Visit note: drain survey company, own workshop

They survey full and nearly full pipes that can't be drained, and they build their own field gear. They want 60 sets a year for their branches: a tethered inspection crawler with a profiling sonar and lit cameras, and the reel for its tether.

**Crawler**
- Works in pipes from DN500 up, over soft silt and through open water.
- At most 750 mm long, to swing in from the shaft, and at most 12 kg.
- 25 N of push at 0.3 m/s.
- 200 m out and back on one charge.
- Foul, gritty water, IP68 to 10 m.
- When stuck, it is hauled out by the stern with up to 700 N.

**Reel**
- Fits a van bay 600 long, 600 high and 350 mm wide.
- At most 25 kg with its tether, IP65.
- Takes in at 0.3 m/s and brings back a dead crawler with 90 N.
- Also works by hand. A strong man puts 22 N m into the crank.
- Shows the metres run.
- A stop button there must cut the crawler's drive without relying on software. So must a parted tether.

**Given parts**
- Tether: 7 mm, 200 m, neutrally buoyant, one fibre and one copper pair, aramid braid.
- Sonar: 50 mm body, 56 mm scanning head, 36 mm sealing spigot, 24 V, RS-485.
- Hand cranks: 10 mm square.

Their own fitters do the repairs with hand tools. Grit will wear whatever runs in it, and they don't want to scrap a whole drive for that.

The cost aim is 9,000 euros a set without the sonar. The workshop is a small machine shop with two fitters for assembly, and tooling for the whole product may cost 5,000 euros, once.

The designer's answer:

**Push without weight**

Ten metres of water is 1 bar on every wall. A full run is 400 m at 0.3 m/s, or 22 minutes. The hard demand is 25 N of push on silt and also afloat.

Tracks need weight on the bed. At a friction of 0.4 they need 63 N, so a 12 kg vehicle may displace only 5.6 litres, and it digs into silt. Propellers lose their water in a pipe that is only nearly full. I choose two buoyant screw drums, which bite in silt and swim in water. They turn opposite ways, so their torques cancel, and a difference in speed steers.

The drums are 140 mm over the fins, 204 mm apart, with a lead of 132 mm. In a 500 bore their axes lie 148 mm below the pipe's centre, and the hull stays about 27 mm clear of the wall at its nearest, the keel's corners. At 720 rpm the screw would advance 1.58 m/s, so it slips strongly at working speed, and that slip makes the push.

The hull takes what is left between the drums: a waist 53 mm wide outside, 5.5 mm from the fins. It is 48 mm wide inside, so two 42 mm motors can't lie there side by side. Behind the drums they would add 106 mm to a crawler of 670 mm and break the 750 limit. So each motor lies in a sealed can inside its drum, and water drawn in at the nose cools the can.

An ideal screw takes 12.5 N x 0.132 m / 2π = 0.26 N m for each drum's share. Slip, skin friction and silt take far more. A 150 W motor at 4,000 rpm gives 0.36 N m, and through 5:1 about 1.5 N m after losses, with 2.7 at peak. The jaw coupling is rated at 5 N m.

The drum doesn't hang on the motor's shaft. An acetal hub runs on a 10 mm stainless pin at the nose, and a fluted phenolic bush runs on a chromed sleeve at the tail. A loose hexagon only drives, and an end screw takes the thrust ahead. Grit therefore wears hub, bush and sleeve, which are separate pieces. The hub is screwed on, and bush and sleeve are glued in place. Two 5 bar lip seals behind a V-ring keep the can dry.

**A hull that floats level**

The tub is milled from 6061, because its seal groove and bores need true faces. At the waist its wall is 2.5 mm. Between floor and flange, 80.5 mm apart, 1 bar gives about 0.1 x 80.5² / 8 = 81 N mm per mm, or 78 MPa. Bending matters more than strength, as the battery is 47 mm wide in a 48 mm room. Over the middle 130 mm the tray follows the walls with 0.25 mm of play, and acts as a strut only once they have bowed that far.

The top shell would need a 15 kg billet. I have it sand-cast in A356 with 3.5 mm walls, since patterns fit the tooling budget and a die doesn't. It is then milled, impregnated and leak-tested at 2 bar. Drums, keel and tail floats are printed in PA12 and filled with foam. Moulds for the two hands of screw would use up the tooling money.

The crawler weighs 10.85 kg and displaces 11.05 litres. Eleven steel plates of about 92 g, in the bow and under the tail, trim each one in a tank. The centre of buoyancy lies only 7.6 mm over the centre of mass, so it rights itself with at most 10.85 x 9.81 x 0.0076 = 0.81 N m. The controller must hold the drums' net torque under 0.3 N m.

The stern haul enters an M6 eye bolt in the rear arch, 9 mm below the lower pair of the four M4 screws that hold the arch. That pair takes about 850 N, or 48 MPa in each screw.

**Two hundred metres in a van bay**

With 20 turns a layer on a 228.6 mm core, eleven layers hold 211 m and reach a radius of 191 mm, inside 400 mm flanges. A gear motor outside the crank-side plate would make the reel 388 mm wide. Inside the core it leaves 303 mm, from crank clip to stop button.

The spool motor gives 0.32 N m. Its 28:1 gearbox and a 60:17 gear pair make 99:1, and the spool is rated at 20 N m with 30 at peak. On a full spool that is 20 / 0.188 = 106 N. At 27 rpm the bare core takes in 0.33 m/s. A 0.4 N m clutch before the gearbox carries about 32 N m at the spool, at 80 % efficiency. It closes only while the wind switch is held, so the spool is otherwise free for hand and tether. A bridge carries the far end of the pinion's shaft, and the spool runs on two 6005 bearings.

The crank drives a like pinion. Its 22 N m make 1,290 N at the teeth and about 215 MPa at their roots, so both pinions are hardened 420 steel. A bevelled plunger in a ring of 36 holes acts as a pawl, which lets the spool wind in and holds it against the tether.

A motor for the level wind would stop when the crew cranks by hand. A toothed belt from the spool, 58 to 72 teeth, turns a self-reversing screw of 9 mm lead instead, which gives 7.25 mm a turn. The nut pushes 58 mm from the guide rod, whose bushes span 46 mm, so the carriage would jam only above a friction of 0.4. It carries a sheave with a magnet ring, a third of a metre a turn, as the metre counter. A display behind a bonded window in the control box's cover shows the metres.

Side plates, flanges and discs are laser-cut 5052, which needs no tooling and lets windows take out weight. Crossbars are sawn from one extruded section.

**Leads, stop and assembly**

Each motor's leads run dry through can cap, arch and a 16 mm way into the tub, with their plugs on. The shell's leads join in one plug on a loop. In the reel, leads leave through the hollow axle, and an electrical slip ring is enough because a fibre converter turns with the core.

The stop is a current loop: from the reel's battery, through the button and along the copper pair to the coil of a relay in the crawler, which feeds both drum drivers. The button opens it, and so does a parted tether. Fed from the crawler's battery, the loop would stay closed if the torn cores touched. Fed from the reel, the coil loses its current then too. The crawler therefore drives only while the reel is switched on.

Sonar, motors, bearings, seals, lead screw, slip ring and batteries are bought. The tub is filled first, then yoke, sonar and keel go on. The two finished drives are screwed to the arch, and this stern goes onto the tub from below. Nose pins, floats and shell follow. The spool is built round its axle before the plates close over it.

**Check**

- DN500 and length: met, 344 mm wide and 670 mm long. On a flat floor only 2.5 mm stays free under the sonar guard. That stays open: the buyer must say how far their pipe joints step, and the sonar may have to sit higher.
- Crawler mass: met on paper at 10.85 kg. Reel: about 22 kg estimated, to be weighed.
- Silt, open water and push: to be tested. I estimate 29 N at 0.3 m/s. The small righting moment limits hard steering afloat.
- Sonar and lit cameras: two cameras and four lamps are drawn, their picture is to be tested. The guard's five 11 mm struts cover about 27 % of the sonar's circle, so they must be thinned or the gaps agreed with the buyer.
- One charge: met if the crawler keeps its 0.3 m/s. Both drives at their rated 7 A and about 1 A for the rest use 5.6 of 10 Ah in 22 minutes.
- 10 m depth: to be tested under pressure. The waist's wall sees about 78 MPa, a third of 6061-T6's yield, but the shell's wide roof must be worked out before release, and seals and the gap beside the battery need the test too.
- 700 N haul: to be tested. The arch screws hold on paper, with 48 MPa against 210 for even A4-50, but 700 N is about the full catalogue load of an M6 eye bolt, so it must become an M8, and the short line and its grip on the tether need a pull test.
- Van bay: met, 501 long over the sheave, 528 high, 303 wide without the hand crank. The sheave passes the flanges with 0.6 mm, so they must run true and be centred at assembly, as their screw holes leave 0.25 mm.
- Intake speed: met at 21.6 V, with 0.33 m/s on the bare core, where it is slowest. A nearly empty battery winds more slowly, and below about 19.5 V misses 0.3 m/s, so the gearbox needs a slightly lower ratio than 28:1.
- 90 N pull: missed when the reel stands free, as it tips at about 60 N once paid out. With its upper rear crossbar strapped down it gives 106 N. The reel comes with its own strap, a 25 mm ratchet strap rated at 2,500 N, which isn't in the model yet. It goes round that crossbar, about 510 mm up, as the lower one stands on the floor and can't be pulled down, and it is led down and back to a fixed point, as the reel would otherwise slide. At 45 degrees or flatter, the hand crank's 660 N load it with at most 660 x √2 = about 930 N. If it is left off, a tilt sensor already opens the clutch as soon as a foot lifts, but the hand crank bypasses the clutch, and there only the strap helps, so its socket still needs a warning.
- 22 N m crank: the pinion's teeth hold, with 215 MPa at their roots against over 1,000 for hardened 420. The softer wheel's flanks and the sheave's pin, with up to 1,300 N on it, are still to be worked out. On a full spool it pulls with about 410 N, and on the bare core with 22 x 60 / 17 / 0.118 = about 660 N, so the reel must be strapped down for that too. The pawl under that load is to be tested.
- Reel's IP65: motor and slip ring are bought to it. The control box is to be tested, with its display's window.
- Metre count: met on the reel itself by the display in the control box, as the radio alone would show nothing there. It is taken at the sheave and also sent by radio. Its accuracy is to be tested.
- Stop: met by the loop, for the button and for a parted tether. The relay's coil has no feed but the reel's battery, so it drops out whether the torn cores touch or not.
- Repairs: partly met. Wear parts are separate, but the glued sleeve must be warmed to come off and the bush is glued too. At (49 - 47.1) / 2 = 0.95 mm the sleeve is too thin for screws, so the glue stays: a hot-air gun frees the sleeve once the can is empty, and a worn bush is sawn through and prised out. Whether can and drum come through that unharmed is to be tested. A drum comes off only after the hull is opened and the stern removed.
- Cost and tooling: not costed. Printed floats and drums, laser-cut plates and one set of casting patterns serve them. The crossbars' section needs a die as well. Quotes must first be held against the 9,000 and 5,000 euros.

design.py (build123d, millimetres) builds the pieces and their assembly, and ends with product, the parts list, where each made piece names the folder of its shop programs. Its other words: bodies: what moves as one, the first standing still; joins: how the copies of a body hold; joints: a tree, each at 0 in the pose drawn; after: joints that move first; holds_by: the pair that keeps a setting, or hand, or load; stops: copies that meet at the end of a range; couples: gears, screws, belts and cables; cables: drawn only; order: each copy with the way it comes from, and how far; show: about six seconds of the product at work; yearly: how many are made in a year; spec: the ratings, loads, sizes and flows of such a product; drives: what moves each axis; unit: two parts of one bought reducer or screw. Part 1 of 5:

FILE: design.py
"""Screw-drive sonar crawler for full pipes, with its tether reel."""

import functools
import math

from build123d import *


# ---- Screws, by thread
PITCH = {2.5: 0.45, 3: 0.5, 4: 0.7, 6: 1}
CLEAR = {2.5: 2.9, 3: 3.4, 4: 4.5, 6: 6.6}
HEAD = {2.5: 4.5, 3: 5.5, 4: 7}
COUNTERBORE = {2.5: 5, 3: 6, 4: 7.5}
SINK = {3: 6.72, 4: 8.96}  # ISO 10642
BUTTON = {3: (5.7, 1.65), 4: (7.6, 2.2)}  # ISO 7380
HEX_KEY = {2.5: 2, 3: 2.5, 4: 3}
WASHER = (4.3, 9, 0.8)  # ISO 7089
STANDOFF_AF, STUD_L = 5.5, 5
CLINCH_D, CLINCH_L = 4.2, 8
INSERT_D, INSERT_L = 4, 6
DOWEL, DOWEL_PRESS, DOWEL_PLAY = (3, 10), 0.02, 0.02  # ISO 8734; tight in one piece, and a slip fit in the other
FLOAT_WALL, LINER_WALL, FILL_HOLE = 2, 1.2, 5  # of the foam-filled drums and floats
LEAD_IN = 0.5
M3_DEEP, KEEL_THREAD_L, ARCH_THREAD_L, YOKE_THREAD_L, ANCHOR_THREAD_L, SHAFT_THREAD_L = 7.5, 6, 7, 9.5, 15, 10  # blind threads
SHEET_T, BOARD_T = 2, 1.6
SCREWS = {  # standard, thread, length
    "Lid screw": ("ISO4762", 4, 20), "Yoke screw": ("ISO4762", 4, 10), "Lip screw": ("ISO7380", 4, 10), "Pad screw": ("ISO4762", 3, 10), "End plate screw": ("ISO4762", 2.5, 6),
    "Keel screw": ("ISO4762", 3, 16), "Strut screw": ("ISO10642", 3, 12), "Arch screw": ("ISO4762", 4, 12), "Can screw": ("ISO4762", 3, 16), "Cover screw": ("ISO10642", 3, 10),
    "Tray screw": ("ISO7380", 3, 6), "Board screw": ("ISO4762", 3, 6), "Converter screw": ("ISO4762", 3, 5), "Motor screw": ("ISO4762", 3, 10), "Drum screw": ("ISO4762", 4, 12),
    "Nose hub screw": ("ISO4762", 3, 12), "Frame screw": ("ISO10642", 4, 16), "Axle screw": ("ISO10642", 4, 12), "Cup screw": ("ISO10642", 4, 10), "Handle screw": ("ISO10642", 4, 10),
    "Guard screw": ("ISO10642", 4, 16), "Counter screw": ("ISO10642", 3, 12), "Sensor screw": ("ISO10642", 3, 12), "Housing screw": ("ISO10642", 4, 10), "Clip screw": ("ISO10642", 4, 25),
    "Clip bolt": ("ISO4762", 4, 25), "Core screw": ("ISO10642", 4, 16), "Wheel screw": ("ISO10642", 4, 12), "Hub screw": ("ISO10642", 4, 30), "Slip ring screw": ("ISO4762", 3, 5), "Bracket screw": ("ISO10642", 3, 12),
    "Set screw": ("ISO4026", 4, 8), "Tube screw": ("ISO10642", 3, 10), "Nut screw": ("ISO4762", 4, 8), "Box screw": ("ISO7380", 3, 8), "Bar screw": ("ISO7380", 3, 6),
    "Hull trim screw": ("ISO4762", 3, 10), "Tail trim screw": ("ISO4762", 3, 25), "Vent screw": ("ISO4762", 4, 6), "Float screw": ("ISO4762", 4, 30), "Gear cover screw": ("ISO4762", 3, 12), "Bridge screw": ("ISO4762", 4, 16), "Floor screw": ("ISO4762", 4, 8),
}

# ---- Crawler: x across, y aft from the nose face, z up from the floor
DRUM_X, DRUM_Z = 102, 70
SEAM_Z = 94
WAIST_Y = 255
NOSE_HALF, NOSE_BLEND = 35, 8  # the outriggers sweep back at 45 degrees from here
TAIL_Y = 453

# Top shell
CROWN_Z = 168.5
CROWN = [(-6, 92.5), (0, 97.5), (12, 107), (25, 115.5), (37, 122.5), (55, 130.5), (76, 138), (101, 146), (124, 152.5), (154, 159), (181, 163.5), (215, 167), (WAIST_Y, CROWN_Z),
         (295, 167), (329, 163.5), (356, 159), (386, 152.5), (409, 146), (434, 137), (460, 124)]  # y, z of the back
CAMBER_R = 300
FLANK_R, FLANK_HALF = 375, 43
SHOULDER_X, SHOULDER_BLEND = 85, 16
TAIL_HALF = 66
CHEEK_LEAN = 30
COVE_TOP = 133
COVE_FOOT = [(40, 90), (60, 80), (80, 75), (101, 71), (127, 57), (160, 44), (190, 36.5), (222, 32.5), (WAIST_Y, 31), (290, 32.5), (320, 36.5), (350, 43.5), (380, 55), (402, 67), (425, 72), (470, 73)]  # y, half width at the seam
PAD_Z, PAD_W, PAD_L = 142, 10.5, 262
PAD_SCREW_Y = (140, 217, 293, 370)
PAD_SEAT_Z = 146
VALLEY_R, VALLEY_Y, VALLEY_FALL = 40, 283, 15
BAY_HALF, BAY_R = 41, 9
ROPE_HOLE, ROPE_D = (75, 428), 6
KNOT_W, KNOT_Z = 14, 120  # a notch under each rope hole
YOKE_SCREWS = [(23.5, 7.5, 95.5), (71, 49, 97)]  # x, y, z of the seat
LID_SEAT_Z = 108
LID_SCREWS = [(62, 76), (65, 101), (59, 402)]
VENT_Y, VENT_SEAT_Z, VENT_THREAD_L = 102, 140, 7
SOCKET_Z, SERVICE_X, TETHER_THREAD, TETHER_PITCH = 112, 23, 14, 1
SHELL_WALL, SHELL_FLOOR, SHELL_ROOM_Y, BOSS_WALL = 3.5, 3.5, (46, 403), 3  # the cored room
HORN_POCKET, HORN_POCKET_R, HORN_POCKET_Z = [(44, 410), (65, 410), (65, 448), (44, 448)], 6.5, 121  # filled with foam

# Camera and lamp ports
PORT_D, PORT_PITCH = 16, 1
FRONT_PORT_Y, FRONT_PORT_Z, FRONT_LAMP_X = 37, 111, 31
UPPER_CAMERA, UPPER_LAMP, UPPER_TILT = (0, 177, 155), (24, 150, 148), 45
SCOOP_L = 38
CAMERA_SCOOP, LAMP_SCOOP, UPPER_SCOOP = (9.5, 30, 17), (9, 22, 10), (9, 24, -12)  # seat radius, mouth radius, rise of the mouth
RING_T, RING_BORE, RING_SLOT = 3, 13, (1.5, 0.8)
GLASS_D, GLASS_T, GLASS_WASHER_T = 14.8, 3, 0.5
PORT_CORD, PORT_GROOVE_D, PORT_GROOVE_DEEP = 1.5, 13.7, 1.15  # O-ring
MODULE_D, CAMERA_L, LENS_L = 10, 16, 6
LAMP_L, PORT_PAD_T, PORT_PAD_GAP = LENS_L + BOARD_T, 2, 1.5  # a soft pad behind each camera and lamp lets the glass come home on its seat
WIRE_HOLE = 6

# Hull tub
TUB_Y0, TUB_Y1, TUB_Z0 = 50, 410, 5
TUB_STEP = (72, 12)  # y and z: its front end lies within the keel, and behind that the floor is sunk for the battery
TUB_WAIST, TUB_WALL, TUB_FRONT_WALL, TUB_END_WALL, TUB_R = 26.5, 2.5, 4, 12, 11
ROOM_HALF, ROOM_R, SONAR_BOSS = 48, 12, (44, 57, 8.5)  # the boss: width, z of its top, and the radius at its root
FLANGE_T = 6
FLANGE = [(24, 28, 8), (70.5, 75, 8), (70.5, 105, 8), (20, 167, 0), (20, 338, 0), (65, 393, 6), (65, TUB_Y1, 2)]  # x, y, corner radius
FLANGE_NOOKS = [(52, 128), (49, 374)]  # where its ears run into the sealing face
LIP_SCREWS, LIP_DOWELS, LIP_SEAT = [(24, 41)], [(34.5, 45)], (8, 2.5)
SEAL_CORD, SEAL_W, SEAL_DEEP, SEAL_LAND = 2.62, 3.6, 2, 1.5
TRAY_POSTS = [(14, 151), (14, 371)]
POST_D, POST_Z, POST_STANDOFF = 10, 19, 50
FITTING_D, FITTING_PITCH, FITTING_HEX, VALVE_Z = 10, 1.5, (16, 6), 25  # switch, charge socket and relief valve, M10
ARCH_SCREWS, ARCH_DOWEL = [(33, 46), (35, 88.5)], (20, 47)  # x, z

# Electronics in the hull
TRAY_W, TRAY_Y0, TRAY_Y1, TRAY_WINDOW_W = 43, 86, 376, 22
TRAY_PLAY, TRAY_WING_R = 0.25, 2  # between its windows it follows the tub's waist, and holds the walls apart at depth
BATTERY = (47, 209, 56.5)
BATTERY_PAD, FOAM_T, FOAM_GAP = (26, 130), 3, 2
CONVERTER, CONVERTER_EARS, CONVERTER_AT, CONVERTER_Z = (40, 40, 14), 48, (26, 100), 124  # it hangs in the top shell
CONTROL_BOARD, CONTROL_Y = (42, 148), 162
DRIVER_BOARD, DRIVER_Y = (42, 64), (272, 339)
REEL_BOARD = (80, 56)
BOARD_MARGIN, BOARD_HOLE, BOARD_R = 4, 3.2, 2
LAMP_BOARD_D = 9.8
# sockets on the boards: x, y from the middle
CONTROL_PLUGS = {"battery": (9, 14), "left power": (7, 68), "right power": (-7, 68), "left drive": (17, 53), "right drive": (-17, 53), "sonar": (17, -42), "lid": (0, -67), "pack": (-15.5, -36.5)}
DRIVER_PLUGS = {"power": (-5, -27), "motor": (0, 26.5), "halls": (17.5, -3), "command": (17.5, -17)}
REEL_PLUGS = {"battery": (-20, -22), "driver power": (-5, -22), "drive": (10, -23), "slip ring": (24, -23), "stop": (-34, -11), "panel": (-36, 6), "meter": (22, 23), "clutch": (24, 11), "counter": (6, 23), "radio": (36, 0), "charge": (27, -13), "display": (-8, -8)}
PLUG_H = 9
TETHER_HEX, TETHER_BARREL, TETHER_PLUG = (20, 5), 10, (20, 30, 50)

# Nose yoke
YOKE_Z0, YOKE_Y1, YOKE_BACK_HALF = 41, 88, 46
HUB_R, YOKE_KNEE_X = 18, 82
DUCT = [(42, 49), (80, 51), (80, 72), (62, 83), (42, 81)]  # x, z
DUCT_R = 8.5
PLATE_R, PLATE_Y, PLATE_SCREW_R, PLATE_WEB = 15, 83, 11, 2
YOKE_POCKET, YOKE_POCKET_R, YOKE_POCKET_Z = [(38, 13), (38, 33), (18, 33), (18, 46.5)], 6.5, 63.5  # filled with foam
PIN_D, PIN_L, PIN_COLLAR_D, PIN_COLLAR_T = 10, 30, 15, 2

# Sonar and guard
SONAR_Z = 35
SONAR_D, SONAR_HEAD_D, SONAR_SPIGOT_D = 50, 56, 36
SONAR_SEAT_D = SONAR_D + 0.3  # the tub's seat centres the sonar, and the yoke leaves it room
SONAR_HEAD_Y, SONAR_NECK_Y = -45, -15
SONAR_GROOVE_Y, SONAR_PLUG = (52, 56.5), (10, 8)
COLLAR_R, COLLAR_Y0, COLLAR_Y1 = 30, -14, 8
GUARD_R, GUARD_RIM_Y, GUARD_FLOOR_Y, GUARD_DOME_Y, GUARD_TIP_Y, GUARD_EDGE_R = 32.5, -42, -47, -53, -64, 5
GUARD_HOLLOW = [(27, GUARD_FLOOR_Y), (27, -53), (13, -59)]  # radius, y
STRUTS, STRUT_W, STRUT_END_Y, STRUT_SCREW_Y, STRUT_SEAT_R = 5, 11, -1, -8, GUARD_R - 0.3

# Keel
KEEL_Z0, KEEL_Y1, KEEL_R = 10, 88, 8
KEEL_TOP = [(30, 9), (85, 57)]  # its front edge under the yoke
KEEL_BOTTOM = [(26, 41), (83, 62)]
KEEL_SCREWS, KEEL_SEAT_Z, KEEL_FILL = [(35, 44), (66, 63)], 30, [(46, 36), (74, 72)]

# Rear arch and tail floats
ARCH_FLOOR, ARCH_DEPTH, ARCH_HUB_R, ARCH_COVER_T = 6, 25, 31, 3
ARCH_TOP, ARCH_BOTTOM, ARCH_R = 93.5, 40, 6.5
CHANNEL_W, CHANNEL_WALL, COVER_LUG_R, COVER_NOOK_R = 18, 5.5, 4.2, 3.2  # the dry way of the motors' leads
COVER_CORD, COVER_GROOVE = 2, (2.7, 1.5)
LEAD_WAY, LEAD_SPIGOT_D, LEAD_SPIGOT_L = 16, 22, 6  # the leads pass with their plugs on
ANCHOR_Z, ANCHOR_BOSS_D, COVER_THREAD_L = 37, 18, 8
FLOAT, FLOAT_X0, FLOAT_R, FLOAT_SIDE_R, FLOAT_TAPER = (128, 168, 53), 6, 10, 25, 25  # across, aft, high; the taper is in degrees
FLOAT_Z, FLOAT_FEET, FLOAT_FOOT_D = 67, (66, 22.5), 8  # the feet: x, and how far over and under its middle

# Trim weights, in the tub's bow and under each tail float
TRIM, TRIM_R, TRIM_SCREW, TRIM_SLIDE = (36, 84, 4), 4, 26, 9  # its slots lie so far from its middle, and let it slide so far each way
HULL_TRIM_Y, HULL_TRIMS = 100, 1
SKEG, SKEG_AT, TAIL_TRIMS = (42, 112), (37, 514, 26), 5  # it carries them at the tail; its width and length, and the middle of its underside

# Drums
DRUM_Y0, DRUM_Y1 = 112, 396
CORE = [(DRUM_Y0, 22), (127, 27.5), (160, 39), (190, 47), (216, 51), (250, 52), (281, 51), (310, 46.5), (350, 39), (DRUM_Y1, 31)]  # y, radius
FIN_HEIGHT, FIN_ROOT, FIN_TIP, FIN_RUN_IN, FIN_RUN_OUT = 19, 4.5, 2, 16, 40
FIN_LEAD, FIN_STARTS, FIN_PHASE_Y = 132, 2, 128  # a fin points outward at this y
RIGHT_DRUM_TURN = -42
SLEEVE_D, NECK_D, NECK_Y, NOSE_TUBE_D = 50, 37, 220, 24  # the flooded bore round can, bearing head and hub
FOAM_Y0, FOAM_Y1 = 123, 380
TAIL_BUSH, TAIL_PLAY, FLUTES, FLUTE_D, BUSH_FLUTE_D = (57, 14), 0.35, 6, 5, 4  # water comes in at the nose, cools the can and flushes this bush
WEAR_SLEEVE, SLEEVE_GLUE = (49, 16), 0.1  # the bush runs on it, and not on the can
INLET_D, INLET_R, SCREEN, SCREEN_LEDGE = 4, 8.5, (23.5, 0.5), (21, 2.5)  # a screen behind the inlets holds back what could lodge in the drum
NOSE_HUB_Y0, NOSE_HUB_R, NOSE_SPIGOT = 90, 14.5, 5
NOSE_SCREW_R, NOSE_SCREW_TURN, NOSE_SCREW_Y, NOSE_NOTCH = 16.5, -15, 106, 8

# Drum drive, as stations along y
HUB_Y0, HUB_HEX_Y, HUB_Y1, HUB_AF, HUB_NOSE_D = 164, 168, 186, 24, 16
HUB_PLAY, HUB_END_PLAY = 0.8, 0.2  # the hub only drives; nose pin and tail bush carry the drum
DRUM_WASHER_D, DRUM_WASHER_T = 20, 2.5
SHAFT_Y0, SHAFT_Y1, SHAFT_END_D, SHAFT_D, SHAFT_COLLAR_D = 165, 241.5, 10, 12, 16
COUPLING, COUPLING_Y, COUPLING_HUB_L, COUPLING_KEY_L = (20, 30), 232, 10, 8  # both shafts end half a millimetre short of its spider
KEY_W, KEY_DEEP, HUB_KEYWAY, HUB_KEY_L = 3, 1.8, 1.4, 16  # DIN 6885
KEY_PLAY = 0.04  # where a key slides in, D10
KEYWAY_W = KEY_W + KEY_PLAY
JOURNAL_D, TRACK_D, CHROME = SHAFT_D + 0.01, SHAFT_D - 0.04, 0.025  # k6 in the bearings; they pass freely over the seals' track, which is h11 over its chrome
SEAL_JOURNAL_D = TRACK_D - 2 * CHROME  # as it is ground
HEAD_Y0, HEAD_Y1, HEAD_LIP, HEAD_THREAD_Y, HEAD_NOSE_D, HEAD_FLANGE_Y = 192, 245, 2, 237, 34, 222
DRUM_BEARING, DRUM_BEARING_LAND, DRUM_BEARING_Y = (12, 28, 8), 17.1, 212  # 6001
SHAFT_CLIP, BORE_CLIP = (11.5, 1), (29.4, 1.2)  # groove and thickness, DIN 471 and DIN 472
LIP_SEAL, SEAL_CLIP, V_RING = (12, 22, 6), (23, 1), (18, 4.5)  # its circlip is DIN 472; the V-ring's outside and fitted width
CAN_Y0, CAN_LAND_Y, BULKHEAD_Y, MOTOR_Y, CAN_FLANGE_Y, CAN_Y1 = 226, 234, 268.5, 273.5, 398, 405
CAN_D, CAN_BORE, CAN_LAND_D, CAN_FLANGE_D, CAN_SCREW_R, CAN_THREAD, CAN_PITCH = 47, 42.1, 43, 62, 27, 42, 1  # the motor slides in on stripes of thermal paste
CAP_SPIGOT, THREAD_RELIEF = 7, 1.1
CORD, GROOVE_W, GROOVE_DEEP, GROOVE_LAND = 2, 2.8, 1.6, 2.5  # O-rings
WRENCH_HOLE, WRENCH_R = (3, 4), 14
MOTOR_D, MOTOR_BOSS, MOTOR_SCREW_R, MOTOR_SHAFT = 42, (25, 2.5), 17.5, (8, 21, 14)  # 42 mm planetary gearhead; the shaft's diameter, its length, and the middle of its key
MOTOR_SEAT_D = MOTOR_BOSS[0] + 0.05
DRUM_MOTOR_L, REEL_MOTOR_L, REEL_SHAFT = 106, 103, (8, 30, 16.5)

# ---- Reel: u along the plates, h up from the spool's axis, v across from the crank side
REEL_AT, REEL_TURN = (-423, 211), 79
REEL_HALF_H, REEL_HALF_L, REEL_W, PLATE_T = 260, 236, 204, 5
FOOT_U, TIP_H, WAIST_U = 200, (205, 224), 113
HUMP = [(89, 260), (75, 268)]
TOP_WINDOW, TOP_WINDOW_R, HUB_LAND_R = [(23, 26), (100, 130)], 164, 34
LOW_WINDOW_U, LOW_WINDOW_H, LEG_W = 24, (-216, -15), 50
CROSSBAR = [(166, 0, 1), (FOOT_U, 0, 8), (214, 14, 1), (205, 23, 1), (194, 12, 8), (166, 12, 1)]  # u, height over the plate's edge, corner radius
CROSSBAR_SCREWS = [(174.5, 6), (203, 12)]
HANDLE_H, HANDLE, HANDLE_R, HANDLE_EDGE_R, HANDLE_SLOT, HANDLE_LINER, HANDLE_SCREW = 229, (152, 76, 6), 32, 3, (104, 30), 3, (57.5, 23)
AXLE_SCREW_R = 16
GUARD_STRIP_R, GUARD_STRIP_W, GUARD_STRIP_T, GUARD_STRIP_ENDS = 193, 14, (20, 11), ((60, 120), (75, 120))  # on the crank side and the far side
COUNTER_AT, COUNTER_TURN, COUNTER_SCREW = (-115, 110), 129, (29, 11.5)
COUNTER_BLOCK, SENSOR, SENSOR_SCREWS = (68, 32, 14), (34, 12, 6), 14
TIE_ROD_AT, GUIDE_ROD_AT, ROD_D, GUIDE_ROD_D, END_THREAD_L = (81, 254), (192, 224), 12, 18, 12
CLIP_H, CLIP_U, CLIP_W, CLIP_T, CLIP_JAW, CLIP_SCREWS = 245, (102, 206), 22, 8, (24, 18, 10), (112, 133, 149)

# Spool
SPOOL_TURN = 14
FLANGE_D, SPOOL_FLANGE_T, SPOOL_V, FLANGE_BORE = 400, 3, (31, 183), 196
WINDOWS, WINDOW_R, WINDOW_ANGLE = 6, (124, 177), 21
DISC_D, DISC_T, DISC_BORE = 230, 4, 42
CORE_BARS, CORE_BAR_R, CORE_BAR_D, CORE_BAR_TURN = 8, 106, 10, 4
CORE_D, CORE_PLAY, CORE_END_PLAY, TUBE_SCREW_IN, TUBE_SCREW_UNDER = 228.6, 0.15, 0.2, 35, 0.2  # a 9 inch tube, bored to slide over the bars and screwed to each
CORE_WALL = (CORE_D - CORE_BAR_D) / 2 - CORE_BAR_R - CORE_PLAY
HATCH_TURN, HATCH_W, HATCH_L, HATCH_R, HATCH_PLAY = CORE_BAR_TURN + 3.5 * 360 / CORE_BARS, 108, 70, 10, 0.3  # it lies on two bars
ANCHOR_BOSS, ANCHOR_BEND_R, ANCHOR_EXIT = (88, 66, 11), 55, 24  # inner radius, width and thickness; the tether's end is potted into a bend in it
TETHER_D, WOUND_R = 7, 181
SPOOL_BEARING, SPOOL_BEARING_LAND, FAR_BEARING_V, SPOOL_CLIP = (25, 47, 12), 32, 188, (49.5, 1.75)  # 6005, and its circlip DIN 472
SMALL_BEARING, SMALL_BEARING_LAND, SMALL_SHOULDER_D = (8, 22, 7), 12.5, 18.5  # 608
SPOOL_SEAT_D, SMALL_SEAT_D = SPOOL_BEARING[1] - 0.02, SMALL_BEARING[1] - 0.01  # N7 and M7, as the outer rings turn
MODULE, WHEEL_TEETH, PINION_TEETH, BACKLASH = 2, 60, 17, 0.15
WHEEL_W, WHEEL_BOSS, WHEEL_SCREW_R, PINION_W = 11, (56, 3), 36, 10
FAR_WHEEL_V, HUB_FLANGE_D, HUB_SPIGOT_D, HUB_PILOT = 169, 84, 56, (SPOOL_SEAT_D - 0.05, 6)  # the motor's wheel is screwed to the spool's hub
PINION_BORE = MOTOR_SHAFT[0] + 0.05  # keyed, with room for retaining compound
AXLE_BORE, AXLE_FLANGE, AXLE_SHOULDER_D, AXLE_SLOT, AXLE_KEY = 13, (44, 8), 27.5, (123, 30, 12), (6, 14, 3.5, 2.8)
CUP_D, CUP_T, END_FLOAT = 41, 6, 0.5  # the float takes up the sheets' and bars' tolerances
REEL_MOTOR_V, REEL_MOTOR_ANGLE, BRACKET_T, BRACKET_HUB, BRACKET_END_R = 147, -90, 7, (42, 16), 23
BRIDGE_LEG, BRIDGE_LEG_D, BRIDGE_BOSS_D, BRIDGE_T = (26, -3), 11, 28, 9  # it carries the far end of the motor's shaft
SLIP_RING, SLIP_FLANGE, SLIP_SCREW_R, SLIP_COLLAR = (56, 40), (72, 2), 32.5, (40, 10)
CORE_CONVERTER_R = 62

# Crank socket and spool lock
CRANK_ANGLE, CRANK_SCREW = 18.5, (20, 19)
CRANK_NOSE_D, CRANK_RIM, CRANK_RECESS = 42, 3, (32, 2)
CRANK_FLANGE, CRANK_BOSS_D = (72, 6), 24
CRANK_BUSH = (15, 17, 12, 23)  # bore, outside, length, flange
SOCKET_D, SOCKET_L, SQUARE, SQUARE_DEEP, SQUARE_RELIEF = 20, 13, 10, 9, 3.2  # for a loose hand crank with a 10 square
CRANK_HEX = 12  # across flats, in the pinion
EJECTOR, EJECTOR_PIN_D, EJECTOR_TRAVEL, EJECTOR_THREAD_L = (6, 28), 2.7, 8, 12  # a sprung pin pushes the crank out of the square when the hand lets go
COVER_WALL, COVER_GAP, COVER_SCREW_R, COVER_SEAT = 2.5, 1.5, 29, 13  # the cover over wheel and pinion
LOCK_BELOW = 28.5
LOCK_KNOB, LOCK_RING = (16, 8), (13, 4)  # the ring's radius and wire
LOCK_THREAD, LOCK_PITCH, LOCK_HEAD, LOCK_BODY_L, LOCK_PIN_D, LOCK_HOLE_D, LOCK_TRAVEL = 10, 1, (12, 5), 23, 5, 5.8, 4.5
LOCK_PLACES, LOCK_BEVEL, LOCK_CORNER_R = 36, LOCK_TRAVEL, 0.5  # its bevelled pin is the pawl of a ratchet, which lets the spool wind in and holds it against the tether
LOCK_NUT, LOCK_NUT_PLAY = (14, 4), 0.5  # it jams the body with the bevel looking up; its room in the cover

# Level wind: a belt from the spool turns a self-reversing screw, which carries a measuring sheave to and fro
WIND_AT, WIND_V, WIND_TRAVEL = (134, 224), 155, (34.5, 179.5)  # v of the sheave as it stands, and at both ends
BELT_PITCH, BELT_TEETH, BELT_V, BELT_BACK = 3, (58, 72), (191, 198), 1.3  # HTD 3M; the teeth of hub and pulley, and from where to where they run
BELT_LINE, BELT_GROOVE, PULLEY_FLANGE = 0.38, (1.9, 1.3), (2.5, 1)  # the pitch line's height over the tips; a groove's width and depth; a flange's height and thickness
LEAD_SCREW_D, LEAD, SCREW_JOURNAL_D, SCREW_COLLAR_D, PULLEY_SEAT, NUT_D = 12, 9, 8, 16, (10, 1), 22  # the seat: diameter, and depth of its flat
SCREW_BLOCK, SCREW_BUSH = (106, 160, 208, 254, 13), (8, 10, 5.5, 15)  # from u, to u, from h, to h, thickness
CARRIAGE_BODY, CARRIAGE_SIDES = [(119, 208, 12), (206, 210, 14), (206, 239, 14), (119, 239, 12)], (15, 9.5)  # u, h, corner radius; how far it reaches to each side of the sheave
ARM_T, ARM_W, FORK_W, FORK_PLAY, ARM_NOOK_R = 8, 26, 24, 0.3, 6
GUIDE_BUSH, GUIDE_BOSSES = (GUIDE_ROD_D, 20, 12, 26), (12, 7.5)  # the bosses set the bushes far apart, so that the nut's push can't cock the carriage
SHEAVE_AT, SHEAVE_R, SHEAVE_RIM_R, SHEAVE_W, SHEAVE_HUB, SHEAVE_GROOVE = (208, 152), 53, 57, 12, (32, 20), 7.4  # it runs outside the flanges; one turn is a third of a metre
SHEAVE_SEAT_Z, SHEAVE_PIN, SHEAVE_BOSS_D = 3, (16, 6, 11, 13, 5.5), 11.5  # ISO 7379: shoulder, thread and its length, head and its height
MAGNET_RING, METER, METER_NUT, METER_GAP = (36, 52, 1.5), (8, 20), (13, 4), 1

# Control box on the far plate
BOX, BOX_H, BOX_WALL, BOX_R, BOX_RIM, BOX_COVER_T, BOX_POSTS = (208, 176), 54, 3, 6, (13, 9), 3, (92, 70)
BOX_CORD, BOX_GROOVE, BOX_SCREW_OUT, BOX_BOARD_Z, BEND_R = 3, (3.8, 2.2), 9, 11, 2
REEL_BATTERY, REEL_BATTERY_H, BAR_LIP, BAR_POST_U = (145, 68, 38), -47.5, 14, 77.5
REEL_BOARD_AT, REEL_DRIVER_AT, RADIO_AT = (-44, 48), (22, 48), (65, 46)
PANEL_D, PANEL_NUT, PANEL_DEEP = 16, (19, 3), 22
PANEL = {"stop": (-84, 2), "charge": (-42, 2), "antenna": (0, 66), "wind": (42, 2), "power": (84, 2)}
DISPLAY_AT, DISPLAY, DISPLAY_OPENING, DISPLAY_WINDOW = (0, -48), (42, 38, 5), (36, 19), (46, 29, 2)  # it shows the metres run, and lies under the cover, over the battery
AXLE_GROMMET, AXLE_LEADS = (16, 21), [(-2.7, 6), (3.4, 4)]  # hole and flange; h and diameter of each lead
GLANDS_AT, GLAND_THREAD, GLAND_PITCH, GLAND_STUD, GLAND_AF, GLAND_H = [(-176, 239), (88, 237)], 12, 1.5, 8, 15, 21  # the leads of counter and meter
BOX_GLAND, GLAND_NUT = (85, 17), (17, 4)  # in the box's underside


# ======== Sketches and places that several pieces share

UP, DOWN, AFT, AHEAD = (0, 0, 1), (0, 0, -1), (0, 1, 0), (0, -1, 0)
ON_BASE = (Align.CENTER, Align.CENTER, Align.MIN)
UNDER_TOP = (Align.CENTER, Align.CENTER, Align.MAX)


def both(points):
    """Each point, and its mirror image across the centre plane."""
    return [(side * p[0], *p[1:]) for p in points for side in (1, -1)]


def corners(x, y):
    return both([(x, y), (x, -y)])


def closed(half):
    """A symmetric outline from the corners of its right half."""
    return [*half, *((-p[0], *p[1:]) for p in reversed(half) if p[0])]


def polar(radius, angle):
    return (radius * math.cos(math.radians(angle)), radius * math.sin(math.radians(angle)))


def ring(radius, count, start=0):
    return [polar(radius, start + 360 * k / count) for k in range(count)]


def moved(points, to, turn=0):
    """Points turned about the origin, then carried to a new one."""
    c, s = polar(1, turn)
    return [(to[0] + x * c - y * s, to[1] + x * s + y * c) for x, y in points]


def tangent_point(start, centre, radius, way):
    """Where a line from start touches a circle; way 1 passes it on the left."""
    dx, dy = start[0] - centre[0], start[1] - centre[1]
    angle = math.degrees(math.atan2(dy, dx) - way * math.acos(radius / math.hypot(dx, dy)))
    return moved([polar(radius, angle)], centre)[0]


def toward(point, way):
    """A place whose z points along way, and whose x lies as near to the frame's x as it can."""
    way = Vector(way).normalized()
    return Plane(origin=point, z_dir=way, x_dir=AFT if abs(way.X) > 0.999 else Vector(1, 0, 0) - way * way.X).location


def across(y):
    """The cross-section plane at y; its sketch axes are x and z, and its normal points ahead."""
    return Plane.XZ.offset(-y)


def outline(points, plane=Plane.XY, r=0):
    """A polygon with corners of radius r; a point's third number is its own radius."""
    with BuildSketch(plane) as sketch:
        with BuildLine():
            Polyline(*(p[:2] for p in points), close=True)
        make_face()
        for p in points:
            if radius := p[2] if len(p) > 2 else r:
                fillet(sketch.vertices().sort_by_distance((*p[:2], 0))[0], radius)
    return sketch.sketch


def half_section(points):
    """The (radius, z) outline of a turned piece; a point's third number is a chamfer there."""
    path = []
    for before, p, after in zip([points[-1], *points], points, [*points[1:], points[0]]):
        path += [tuple(Vector(p[:2]) + (Vector(q[:2]) - Vector(p[:2])).normalized() * p[2])[:2] for q in (before, after)] if len(p) > 2 else [p]
    return outline(path, Plane.XZ)


def groove(radius, floor, z0, z1):
    """Four corners of a half section that make a groove, in the order of z0 to z1."""
    return [(radius, z0), (floor, z0), (floor, z1), (radius, z1)]


def turned(points):
    with BuildPart() as piece:
        revolve(half_section(points), Axis.Z)
    return piece.part


def stations(points, y0):
    """A (radius, y) outline as seen from the piece's front end."""
    return [(p[0], p[1] - y0, *p[2:]) for p in points]


def hexagon(across_flats, z=0):
    with BuildSketch(Plane.XY.offset(z)) as sketch:
        RegularPolygon(across_flats / 2, 6, major_radius=False)
    return sketch.sketch


def drill_point(d):
    return d / 2 * math.tan(math.radians(20))


def blind_hole(d, depth):
    """The room of a drilled hole below z = 0, with the drill's point."""
    return turned([(0, 0), (d / 2, 0), (d / 2, -depth), (0, -depth - drill_point(d))])


@functools.cache
def tapped_hole(size, depth):
    """A blind thread below z = 0; the tap drill goes three pitches deeper."""
    core, floor = size - PITCH[size], depth + 3 * PITCH[size]
    return turned([(0, 0), (size / 2, 0), (size / 2, -depth), (core / 2, -depth), (core / 2, -floor), (0, -floor - drill_point(core))])


@functools.cache
def screw_seat(size, grip, above=60):
    """Counterbore above z = 0 and clearance hole below it."""
    return turned([(0, above), (COUNTERBORE[size] / 2, above), (COUNTERBORE[size] / 2, 0), (CLEAR[size] / 2, 0), (CLEAR[size] / 2, -grip), (0, -grip)])


@functools.cache
def sunk_hole(size, grip):
    """Countersink and clearance hole below z = 0."""
    return turned([(0, 0), (SINK[size] / 2, 0), (CLEAR[size] / 2, (CLEAR[size] - SINK[size]) / 2), (CLEAR[size] / 2, -grip), (0, -grip)])


def level(points, z):
    return [(*p, z) for p in points]


def underside(points, z=0):
    """Places on a face that looks down."""
    return [Pos(*p, z) * Rot(180, 0, 0) for p in points]


# ======== Crawler hull

UPPER_WAY = (0, *polar(1, 180 - UPPER_TILT))
CAMERA_PORTS = [toward((0, FRONT_PORT_Y, FRONT_PORT_Z), AHEAD), toward(UPPER_CAMERA, UPPER_WAY)]
LAMP_PORTS = [*(toward(p, AHEAD) for p in both([(FRONT_LAMP_X, FRONT_PORT_Y, FRONT_PORT_Z)])), *(toward(p, UPPER_WAY) for p in both([UPPER_LAMP]))]
SCOOPS = [(CAMERA_PORTS[:1], CAMERA_SCOOP), (LAMP_PORTS[:2], LAMP_SCOOP), ([CAMERA_PORTS[1], *LAMP_PORTS[2:]], UPPER_SCOOP)]
GLASS_SEAT = RING_T + GLASS_WASHER_T + GLASS_T
ROOM_Y0, ROOM_Y1, TUB_HALF, SONAR_END_Y = TUB_Y0 + TUB_FRONT_WALL, TUB_Y1 - TUB_END_WALL, ROOM_HALF + TUB_WALL, TUB_Y0 + TUB_END_WALL
FLANGE_Z, TUB_FLOOR_Z, LEDGE_Z, TRAY_Z = SEAM_Z - FLANGE_T, TUB_Z0 + TUB_WALL, TUB_STEP[1] + TUB_WALL, POST_Z + POST_STANDOFF
FLANK_CENTRES = both([(FLANK_HALF + FLANK_R, WAIST_Y)])
FLOAT_Y0 = TUB_Y1 + ARCH_DEPTH + ARCH_COVER_T
FLOAT_HOLES = [(FLOAT_FEET[0], side * FLOAT_FEET[1]) for side in (1, -1)]
TRIM_HOLES = [(0, TRIM_SCREW), (0, -TRIM_SCREW)]
HULL_TRIM_POSTS, TAIL_TRIM_SCREWS = moved(TRIM_HOLES, (0, HULL_TRIM_Y), 90), both(moved(TRIM_HOLES, SKEG_AT))
STRUT_WAYS = [(x, 0, z) for x, z in ring(1, STRUTS, 90)]
DRUM_AXES = both([(DRUM_X, DRUM_Z)])
PLATE_SCREWS = [p for axis in DRUM_AXES for p in moved(ring(PLATE_SCREW_R, 4), axis)]
CAN_HOLES = ring(CAN_SCREW_R, 4, 45)
CAN_SCREWS = [p for axis in DRUM_AXES for p in moved(CAN_HOLES, axis)]
COVER_LUGS = [(DRUM_X * k / 2, DRUM_Z + side * (CHANNEL_W / 2 + CHANNEL_WALL + 3)) for k in range(-2, 3) for side in (1, -1)]
EAR_HOLES = [(0, CONVERTER_EARS / 2), (0, -CONVERTER_EARS / 2)]
CONVERTER_POSTS = moved(EAR_HOLES, CONVERTER_AT)


def flank_x(y, inset=0):
    """Half the width of the back at y, so far inside its edge."""
    return FLANK_HALF + FLANK_R - math.sqrt((FLANK_R + inset) ** 2 - (y - WAIST_Y) ** 2)


PAD_SCREWS = [(flank_x(y, PAD_W / 2), y) for y in PAD_SCREW_Y]


def facing(points, y, way):
    """Places at (x, z) points on a cross-section."""
    return [toward((x, y, z), way) for x, z in points]


def on_struts(radius):
    return [toward(Vector(0, STRUT_SCREW_Y, SONAR_Z) + Vector(way) * radius, way) for way in STRUT_WAYS]


@functools.cache
def under_back():
    """All that lies under the arched and cambered back."""
    half = SHOULDER_X + 10
    drop = CAMBER_R - math.sqrt(CAMBER_R**2 - half**2)
    with BuildPart() as back:
        for y, z in CROWN:
            with BuildSketch(across(y)):
                with BuildLine():
                    ThreePointArc((-half, z - drop), (0, z), (half, z - drop))
                    Polyline((half, z - drop), (half, z - 100), (-half, z - 100), (-half, z - drop))
                make_face()
        loft()
    return back.part


def pad_step(inset, length):
    """What lies outside a line so far inside the left flank, over the pad's length."""
    with BuildSketch() as strip:
        with Locations(FLANK_CENTRES[0]):
            Circle(FLANK_R + inset)
        with Locations((SHOULDER_X / 2, WAIST_Y)):
            Rectangle(SHOULDER_X, length, mode=Mode.INTERSECT)
        fillet(strip.vertices().group_by(Axis.X)[0], 4.5)
    return strip.sketch


def cove():
    """The hollow under the left flank, in which the drum turns."""
    with BuildPart() as hollow:
        for z in (SEAM_Z - 3, COVE_TOP + 4):
            rise = (z - SEAM_Z) / (COVE_TOP - SEAM_Z)
            with BuildSketch(Plane.XY.offset(z)):
                with BuildLine():
                    add(edge := Edge.make_spline([Vector(x + (flank_x(y) - x) * rise, y) for y, x in COVE_FOOT], parameters=[y for y, _ in COVE_FOOT]))
                    Polyline(edge @ 1, (2 * SHOULDER_X, COVE_FOOT[-1][0]), (2 * SHOULDER_X, COVE_FOOT[0][0]), edge @ 0)
                make_face()
        loft(ruled=True)
    return hollow.part


def waisted(half, waist, y0, y1, r, z):
    """A plan outline, half wide at its ends, whose sides are arcs that follow the drums."""
    with BuildSketch(Plane.XY.offset(z)) as plan:
        with Locations((0, (y0 + y1) / 2)):
            Rectangle(2 * (half - r), y1 - y0 - 2 * r)
        with Locations(*(Location(centre, 90) for centre in FLANK_CENTRES)):
            Circle(FLANK_HALF + FLANK_R - waist + r, mode=Mode.SUBTRACT)
        offset(amount=r)
    return plan.sketch


def seal_line(out, z):
    """The edge of the tub's room, or a line so far outside it."""
    return waisted(ROOM_HALF + out, TUB_WAIST - TUB_WALL + out, ROOM_Y0 - out, ROOM_Y1 + out, ROOM_R + out, z)


def scoop(seat, mouth, rise):
    """The flaring hollow before a port."""
    with BuildPart() as hollow:
        with BuildSketch():
            Circle(seat)
        with BuildSketch(Plane.XY.offset(SCOOP_L)):
            with Locations((0, rise)):
                Circle(mouth)
        loft()
    return hollow.part


def port_steps(module):
    """Diameter and depth of the thread, the glass's room, the O-ring's groove, the module's seat and the wire hole."""
    floor = GLASS_SEAT + module + PORT_PAD_GAP
    return [(PORT_D, RING_T + 1), (PORT_D - PORT_PITCH, GLASS_SEAT), (PORT_GROOVE_D, GLASS_SEAT + PORT_GROOVE_DEEP), (MODULE_D + 0.1, floor), (WIRE_HOLE, floor + BOSS_WALL + 1)]


def port_bore(module):
    with BuildPart() as bore:
        for d, depth in port_steps(module):
            Cylinder(d / 2, depth, align=UNDER_TOP)
    return bore.part


def shell_plan(wall=0):
    with BuildSketch(Plane.XY.offset(SEAM_Z)) as plan:
        add(outline(closed([(NOSE_HALF, 0, NOSE_BLEND), (SHOULDER_X - wall, SHOULDER_X - NOSE_HALF - wall), (SHOULDER_X - wall, TAIL_Y - SHOULDER_X + TAIL_HALF), (TAIL_HALF, TAIL_Y)])))
        with Locations(*FLANK_CENTRES):
            Circle(FLANK_R + wall, mode=Mode.SUBTRACT)
        with Locations((0, TAIL_Y)):  # bay for the sockets
            RectangleRounded(2 * BAY_HALF, 2 * (TAIL_Y - TUB_Y1), BAY_R, mode=Mode.SUBTRACT)
    return plan.sketch


def bow(wall):
    """All that lies behind the cheeks, which lean back from the outriggers' faces and are blended into the shoulders."""
    run, rise = polar(1, CHEEK_LEAN)
    tip, half = math.sqrt(2) * wall / run - NOSE_HALF, SHOULDER_X - wall
    with BuildPart() as wedge:
        extrude(outline(closed([(0, tip), (half, tip + half, SHOULDER_BLEND - wall), (half, TAIL_Y + 1)]), Plane.XY.offset(SEAM_Z)), CROWN_Z, dir=(0, math.sqrt(2) * rise, run))
    return wedge.part


def valley(wall):
    """It leads down the back to the tether socket."""
    with BuildPart() as hollow:
        with Locations(toward((0, VALLEY_Y, CROWN_Z), (0, *polar(1, -VALLEY_FALL))) * Pos(0, -VALLEY_R, 0)):
            Cylinder(VALLEY_R + wall, 2 * (TAIL_Y - VALLEY_Y + VALLEY_R))
    return hollow.part


@functools.cache
def shell_skin(wall=0):
    """The top shell's outside, without scoops and holes, or what lies a wall's thickness inside it."""
    slanted = 1.35 * wall  # measured askew, where the wall slopes
    with BuildPart() as skin:
        extrude(shell_plan(wall), CROWN_Z - SEAM_Z + 5, dir=UP)
        add(under_back().moved(Pos(0, 0, -1.05 * wall)), mode=Mode.INTERSECT)
        add(bow(wall), mode=Mode.INTERSECT)
        step = extrude(pad_step(PAD_W + wall, PAD_L + 2 * wall).moved(Pos(0, 0, PAD_Z - wall)), CROWN_Z - PAD_Z + 10, dir=UP, mode=Mode.PRIVATE)
        for cutter in (cove().moved(Pos(-slanted, 0, 0)), step):
            add([cutter, cutter.mirror(Plane.YZ)], mode=Mode.SUBTRACT)
        add(valley(wall), mode=Mode.SUBTRACT)
    return skin.part


@functools.cache
def shell_room():
    """What the casting's core leaves free: all but the walls, and a boss round each port and screw."""
    y0, y1 = SHELL_ROOM_Y
    with BuildPart() as room:
        add(shell_skin(SHELL_WALL))
        with Locations((0, y0, SEAM_Z + SHELL_FLOOR)):
            Box(2 * SHOULDER_X, y1 - y0, CROWN_Z, align=(Align.CENTER, Align.MIN, Align.MIN), mode=Mode.INTERSECT)
        for x, y, *_ in LID_SCREWS + YOKE_SCREWS[1:]:  # each is tied to the side wall
            with BuildSketch(Plane.XY.offset(SEAM_Z)):
                with Locations(*both([(x + SHOULDER_X / 2, y)])):
                    SlotCenterToCenter(SHOULDER_X, COUNTERBORE[4] + 2 * BOSS_WALL)
            extrude(amount=CROWN_Z, mode=Mode.SUBTRACT)
        with BuildSketch(Plane.XY.offset(PAD_Z - M3_DEEP - 2 * BOSS_WALL)):
            with Locations(*both([(x + PAD_W / 2, y) for x, y in PAD_SCREWS])):
                SlotCenterToCenter(PAD_W, 3 + 2 * BOSS_WALL)
        extrude(amount=CROWN_Z, mode=Mode.SUBTRACT)
        with Locations((0, VENT_Y, VENT_SEAT_Z - VENT_THREAD_L)):
            Cylinder(COUNTERBORE[4] / 2 + BOSS_WALL, CROWN_Z, align=ON_BASE, mode=Mode.SUBTRACT)
        with Locations(*level(CONVERTER_POSTS, CONVERTER_Z)):
            Cylinder(3 / 2 + BOSS_WALL, CROWN_Z, align=ON_BASE, mode=Mode.SUBTRACT)
        for ports, module in ((CAMERA_PORTS, CAMERA_L), (LAMP_PORTS, LAMP_L)):
            with Locations(*ports):
                Cylinder(PORT_D / 2 + BOSS_WALL, GLASS_SEAT + module + PORT_PAD_GAP + BOSS_WALL, align=UNDER_TOP, mode=Mode.SUBTRACT)
        with BuildSketch(Plane.XY.offset(SEAM_Z)):  # the front bosses stand on the floor
            for x, module in ((0, CAMERA_L), (FRONT_LAMP_X, LAMP_L), (-FRONT_LAMP_X, LAMP_L)):
                with Locations((x, FRONT_PORT_Y)):
                    Rectangle(PORT_D + BOSS_WALL, GLASS_SEAT + module + PORT_PAD_GAP + BOSS_WALL, align=(Align.CENTER, Align.MIN))
        extrude(amount=FRONT_PORT_Z - SEAM_Z, mode=Mode.SUBTRACT)
        for ports, (seat, mouth, rise) in SCOOPS:
            with Locations(*ports):
                add(scoop(seat + BOSS_WALL + 0.5, mouth + BOSS_WALL + 0.5, rise), mode=Mode.SUBTRACT)
        extrude(seal_line(0, SEAM_Z), SHELL_FLOOR, dir=UP)
    return room.part


def knot_notch(side):
    with BuildSketch(Plane.XY.offset(SEAM_Z)) as notch:
        with Locations((side * (ROPE_HOLE[0] + KNOT_W), ROPE_HOLE[1])):
            RectangleRounded(3 * KNOT_W, KNOT_W, KNOT_W / 2 - 0.5)
    return notch.sketch


def horn_pocket(side):
    return outline([(side * x, y) for x, y in HORN_POCKET], Plane.XY.offset(SEAM_Z), HORN_POCKET_R)

def make_top_shell():
    with BuildPart() as shell:
        add(shell_skin())
        add(shell_room(), mode=Mode.SUBTRACT)
        for side in (1, -1):
            extrude(horn_pocket(side), HORN_POCKET_Z - SEAM_Z, dir=UP, mode=Mode.SUBTRACT)
        with Locations(*underside(CONVERTER_POSTS, CONVERTER_Z)):
            add(tapped_hole(3, M3_DEEP), mode=Mode.SUBTRACT)
        for ports, sizes in SCOOPS:
            with Locations(*ports):
                add(scoop(*sizes), mode=Mode.SUBTRACT)
        for ports, module in ((CAMERA_PORTS, CAMERA_L), (LAMP_PORTS, LAMP_L)):
            with Locations(*ports):
                add(port_bore(module), mode=Mode.SUBTRACT)
        with Locations(*both(YOKE_SCREWS + level(LID_SCREWS, LID_SEAT_Z))):
            add(screw_seat(4, LID_SEAT_Z - SEAM_Z), mode=Mode.SUBTRACT)
        with Locations(*both(level(PAD_SCREWS, PAD_Z))):
            add(tapped_hole(3, M3_DEEP), mode=Mode.SUBTRACT)
        with Locations((0, VENT_Y, VENT_SEAT_Z)):  # port for the vacuum test before a dive
            Cylinder(COUNTERBORE[4] / 2, 20, align=ON_BASE, mode=Mode.SUBTRACT)
            Cylinder(4 / 2, VENT_THREAD_L, align=UNDER_TOP, mode=Mode.SUBTRACT)
        for side in (1, -1):
            extrude(knot_notch(side), KNOT_Z - SEAM_Z, dir=UP, mode=Mode.SUBTRACT)
        with Locations(*both([(*ROPE_HOLE, SEAM_Z)])):
            Cylinder(ROPE_D / 2 + 0.5, CROWN_Z - SEAM_Z, align=ON_BASE, mode=Mode.SUBTRACT)
        for x, d in ((0, TETHER_THREAD), *both([(SERVICE_X, FITTING_D)])):
            with Locations(toward((x, TUB_Y1, SOCKET_Z), AFT)):
                Cylinder(d / 2, TUB_Y1 - SHELL_ROOM_Y[1], align=UNDER_TOP, mode=Mode.SUBTRACT)
    return shell.part


def make_horn_foam():
    with BuildPart() as foam:
        extrude(horn_pocket(1), HORN_POCKET_Z - SEAM_Z, dir=UP)
    return foam.part


def make_top_pad():
    with BuildPart() as pad:
        with BuildSketch(Plane.XY.offset(PAD_Z)):
            add(pad_step(PAD_W - 0.1, PAD_L - 0.4))
            with Locations(FLANK_CENTRES[0]):
                Circle(FLANK_R, mode=Mode.SUBTRACT)
        extrude(amount=CROWN_Z - PAD_Z + 5)
        add(under_back(), mode=Mode.INTERSECT)
        with Locations(*level(PAD_SCREWS, PAD_SEAT_Z)):
            add(screw_seat(3, PAD_SEAT_Z - PAD_Z), mode=Mode.SUBTRACT)
    return pad.part


def make_window_ring():
    with BuildPart() as window_ring:
        revolve(half_section([(RING_BORE / 2, 0), (PORT_D / 2, 0), (PORT_D / 2, RING_T), (RING_BORE / 2, RING_T, 0.3)]), Axis.Z)  # M16 x 1
        with Locations((0, 0, RING_T)):  # slots for its key
            Box(PORT_D + 2, *RING_SLOT, align=UNDER_TOP, mode=Mode.SUBTRACT)
    return window_ring.part


def tub_flange():
    """The sealing flange, with its lip for the yoke and its ears for the shell's screws."""
    with BuildSketch(Plane.XY.offset(FLANGE_Z)) as plan:
        add(outline(closed(FLANGE)))
        add(seal_line(SEAL_W + 2 * SEAL_LAND, 0))
        fillet([plan.vertices().sort_by_distance((*p, 0))[0] for p in both(FLANGE_NOOKS)], 12)
    return plan.sketch


def spigot_seat(wall):
    """The bore for a lead spigot below z = 0, H8, and the leads' way on through a wall."""
    r = LEAD_SPIGOT_D / 2
    return turned([(0, 0), (r + LEAD_IN, 0), (r, -LEAD_IN), (r, -LEAD_SPIGOT_L - 0.2), (LEAD_WAY / 2, -LEAD_SPIGOT_L - 0.2), (LEAD_WAY / 2, -wall), (0, -wall)])


def dowel_hole():
    return blind_hole(DOWEL[0] - DOWEL_PRESS, DOWEL[1] / 2 + 2)


def make_hull_tub():
    with BuildPart() as tub:
        extrude(waisted(TUB_HALF, TUB_WAIST, TUB_Y0, TUB_Y1, TUB_R, TUB_Z0), FLANGE_Z - TUB_Z0, dir=UP)
        with Locations((0, *TUB_STEP)):
            Box(2 * TUB_HALF + 2, *TUB_STEP, align=(Align.CENTER, Align.MAX, Align.MAX), mode=Mode.SUBTRACT)
        extrude(tub_flange(), FLANGE_T, dir=UP)
        extrude(seal_line(0, SEAM_Z), SEAM_Z - SONAR_BOSS[1], dir=DOWN, mode=Mode.SUBTRACT)
        for floor, width, y in ((LEDGE_Z, SONAR_BOSS[0], SONAR_END_Y), (TUB_FLOOR_Z, 2 * TUB_HALF, TUB_STEP[0] + TUB_FRONT_WALL)):  # lower down, the room goes round the boss of the sonar's seat, and then the step
            with BuildSketch(Plane.XY.offset(floor)):
                add(seal_line(0, 0))
                Rectangle(width, 2 * y, mode=Mode.SUBTRACT)
                offset(amount=-SONAR_BOSS[2])
                offset(amount=SONAR_BOSS[2])
            extrude(amount=SONAR_BOSS[1] - floor, mode=Mode.SUBTRACT)
        with BuildSketch(Plane.XY.offset(SEAM_Z)):  # groove for the O-ring
            add(seal_line(SEAL_LAND + SEAL_W, 0))
            add(seal_line(SEAL_LAND, 0), mode=Mode.SUBTRACT)
        extrude(amount=-SEAL_DEEP, mode=Mode.SUBTRACT)
        with Locations(*level(both(TRAY_POSTS) + HULL_TRIM_POSTS, POST_Z)):
            Cylinder(POST_D / 2, POST_Z - TUB_FLOOR_Z, align=UNDER_TOP)
            add(tapped_hole(3, M3_DEEP), mode=Mode.SUBTRACT)
        with Locations(*both(level(LID_SCREWS, SEAM_Z))):
            Cylinder(4 / 2, FLANGE_T, align=UNDER_TOP, mode=Mode.SUBTRACT)
        with Locations(*both(level(LIP_SCREWS, SEAM_Z))):
            CounterBoreHole(CLEAR[4] / 2, LIP_SEAT[0] / 2, LIP_SEAT[1], FLANGE_T)
        with Locations(*both(level(LIP_DOWELS, SEAM_Z))):
            Cylinder((DOWEL[0] + DOWEL_PLAY) / 2, FLANGE_T, align=UNDER_TOP, mode=Mode.SUBTRACT)
        with Locations(toward((0, TUB_Y0, SONAR_Z), AFT)):  # seat for the sonar's spigot, H8
            add(turned([(0, 0), (SONAR_SPIGOT_D / 2 + 1, 0), (SONAR_SPIGOT_D / 2, 1), (SONAR_SPIGOT_D / 2, TUB_END_WALL), (0, TUB_END_WALL)]), mode=Mode.SUBTRACT)
        with Locations(toward((0, TUB_Y1, DRUM_Z), AFT)):
            add(spigot_seat(TUB_END_WALL), mode=Mode.SUBTRACT)
        with Locations(toward((SERVICE_X, TUB_Y1, VALVE_Z), AFT)):
            Cylinder(FITTING_D / 2, TUB_END_WALL + 1, align=UNDER_TOP, mode=Mode.SUBTRACT)
        with Locations(*facing([ARCH_DOWEL], TUB_Y1, AFT)):
            add(dowel_hole(), mode=Mode.SUBTRACT)
        with Locations(*facing(both(ARCH_SCREWS), TUB_Y1, AFT)):
            add(tapped_hole(4, ARCH_THREAD_L), mode=Mode.SUBTRACT)
    return tub.part


def yoke_front(y):
    """The outriggers as seen from ahead."""
    with BuildSketch(across(y)) as front:
        with BuildLine():
            for z in (YOKE_Z0, SEAM_Z):
                Line((-YOKE_KNEE_X, z), (YOKE_KNEE_X, z))
            ends = [tangent_point((YOKE_KNEE_X, z), DRUM_AXES[0], HUB_R, way) for z, way in ((YOKE_Z0, -1), (SEAM_Z, 1))]
            for side in (1, -1):
                low, high = ((side * x, z) for x, z in ends)
                Line((side * YOKE_KNEE_X, YOKE_Z0), low)
                ThreePointArc(low, (side * (DRUM_X + HUB_R), DRUM_Z), high)
                Line(high, (side * YOKE_KNEE_X, SEAM_Z))
        make_face()
    return front.sketch


def yoke_pocket():
    corner = [(*p, 0.5 if k == 2 else YOKE_POCKET_R) for k, p in enumerate(YOKE_POCKET)]
    return outline(closed(corner), Plane.XY.offset(YOKE_POCKET_Z))


def make_yoke_foam():
    with BuildPart() as foam:
        extrude(yoke_pocket(), FLANGE_Z - YOKE_POCKET_Z - 0.5, dir=UP)
    return foam.part


def make_nose_yoke():
    tip = DRUM_X + HUB_R + 1
    lip_x, lip_y, lip_r = FLANGE[0]
    with BuildPart() as yoke:
        extrude(yoke_front(YOKE_Y1), YOKE_Y1, dir=AHEAD)
        with BuildSketch(across(0)) as chin:  # the collar's root, blended into the underside
            with Locations((0, SONAR_Z)):
                Circle(COLLAR_R)
            with Locations((0, YOKE_Z0 + 5)):
                Rectangle(2 * NOSE_HALF, 10)
            fillet([v for v in chin.vertices() if abs(v.Y - YOKE_Z0) < 0.01 and abs(v.X) < COLLAR_R], 4.2)
        extrude(amount=-COLLAR_Y1)
        plan = [(NOSE_HALF, 0, NOSE_BLEND), (tip, tip - NOSE_HALF), (tip, YOKE_Y1), (YOKE_BACK_HALF + YOKE_Y1 - TUB_Y0, YOKE_Y1), (YOKE_BACK_HALF, TUB_Y0, 10.5)]
        extrude(outline(closed(plan)), SEAM_Z, dir=UP, mode=Mode.INTERSECT)
        with Locations(toward((0, COLLAR_Y0, SONAR_Z), AFT)):
            add(turned([(0, 0), (COLLAR_R, 0, LEAD_IN), (COLLAR_R, -COLLAR_Y0), (0, -COLLAR_Y0)]))
            seat = SONAR_SEAT_D / 2
            add(turned([(0, 0), (seat + LEAD_IN, 0), (seat, LEAD_IN), (seat, YOKE_Y1), (0, YOKE_Y1)]), mode=Mode.SUBTRACT)
        with Locations(*on_struts(COLLAR_R + 1)):
            Cylinder(CLEAR[3] / 2, 8, align=UNDER_TOP, mode=Mode.SUBTRACT)
        for side in (1, -1):
            extrude(outline([(side * x, z) for x, z in DUCT], across(YOKE_Y1), DUCT_R), YOKE_Y1, dir=AHEAD, mode=Mode.SUBTRACT)
        with Locations(*facing(DRUM_AXES, PLATE_Y, AHEAD)):  # seats for the end plates and nose pins
            Cylinder(PLATE_R + 0.05, PLATE_Y, align=ON_BASE, mode=Mode.SUBTRACT)
            Cylinder(PIN_D / 2, YOKE_Y1 - PLATE_Y, align=UNDER_TOP, mode=Mode.SUBTRACT)
        with Locations(*facing(PLATE_SCREWS, PLATE_Y, AHEAD)):
            Cylinder(2.5 / 2, YOKE_Y1 - PLATE_Y, align=UNDER_TOP, mode=Mode.SUBTRACT)
        # rebate and dowels for the tub's lip, the pocket, and the threads for lip, shell and keel
        rebate = [(lip_x + 0.1, lip_y - 0.3, lip_r), (lip_x + 30.4, lip_y + 30)]
        extrude(outline(closed(rebate), Plane.XY.offset(FLANGE_Z)), FLANGE_T, dir=UP, mode=Mode.SUBTRACT)
        with Locations(*both(level(LIP_SCREWS, FLANGE_Z) + [(x, y, SEAM_Z) for x, y, _ in YOKE_SCREWS])):
            add(tapped_hole(4, YOKE_THREAD_L), mode=Mode.SUBTRACT)
        with Locations(*both(level(LIP_DOWELS, FLANGE_Z))):
            add(dowel_hole(), mode=Mode.SUBTRACT)
        extrude(yoke_pocket(), SEAM_Z - YOKE_POCKET_Z, dir=UP, mode=Mode.SUBTRACT)
        with Locations(*underside(both(KEEL_SCREWS), YOKE_Z0)):
            add(tapped_hole(3, KEEL_THREAD_L), mode=Mode.SUBTRACT)
    return yoke.part


def make_end_plate():
    """A plug that lies flush in the swept face; its z runs ahead from its back."""
    middle = PLATE_Y - DRUM_X + NOSE_HALF
    with BuildPart() as plate:
        Cylinder(PLATE_R, middle + PLATE_R, align=ON_BASE)
        split(bisect_by=Plane((0, 0, middle), z_dir=(1, 0, 1)), keep=Keep.BOTTOM)
        Cylinder(PIN_COLLAR_D / 2 + 0.1, PIN_COLLAR_T, align=ON_BASE, mode=Mode.SUBTRACT)
        with Locations(*level(ring(PLATE_SCREW_R, 4), PLATE_WEB)):
            add(screw_seat(2.5, PLATE_WEB), mode=Mode.SUBTRACT)
    return plate.part


def make_nose_pin():
    shank = PIN_D / 2 - 0.015
    return turned([(0, 0), (PIN_COLLAR_D / 2, 0, 0.3), (PIN_COLLAR_D / 2, PIN_COLLAR_T), (shank, PIN_COLLAR_T), (shank, PIN_COLLAR_T + PIN_L, 1), (0, PIN_COLLAR_T + PIN_L)])
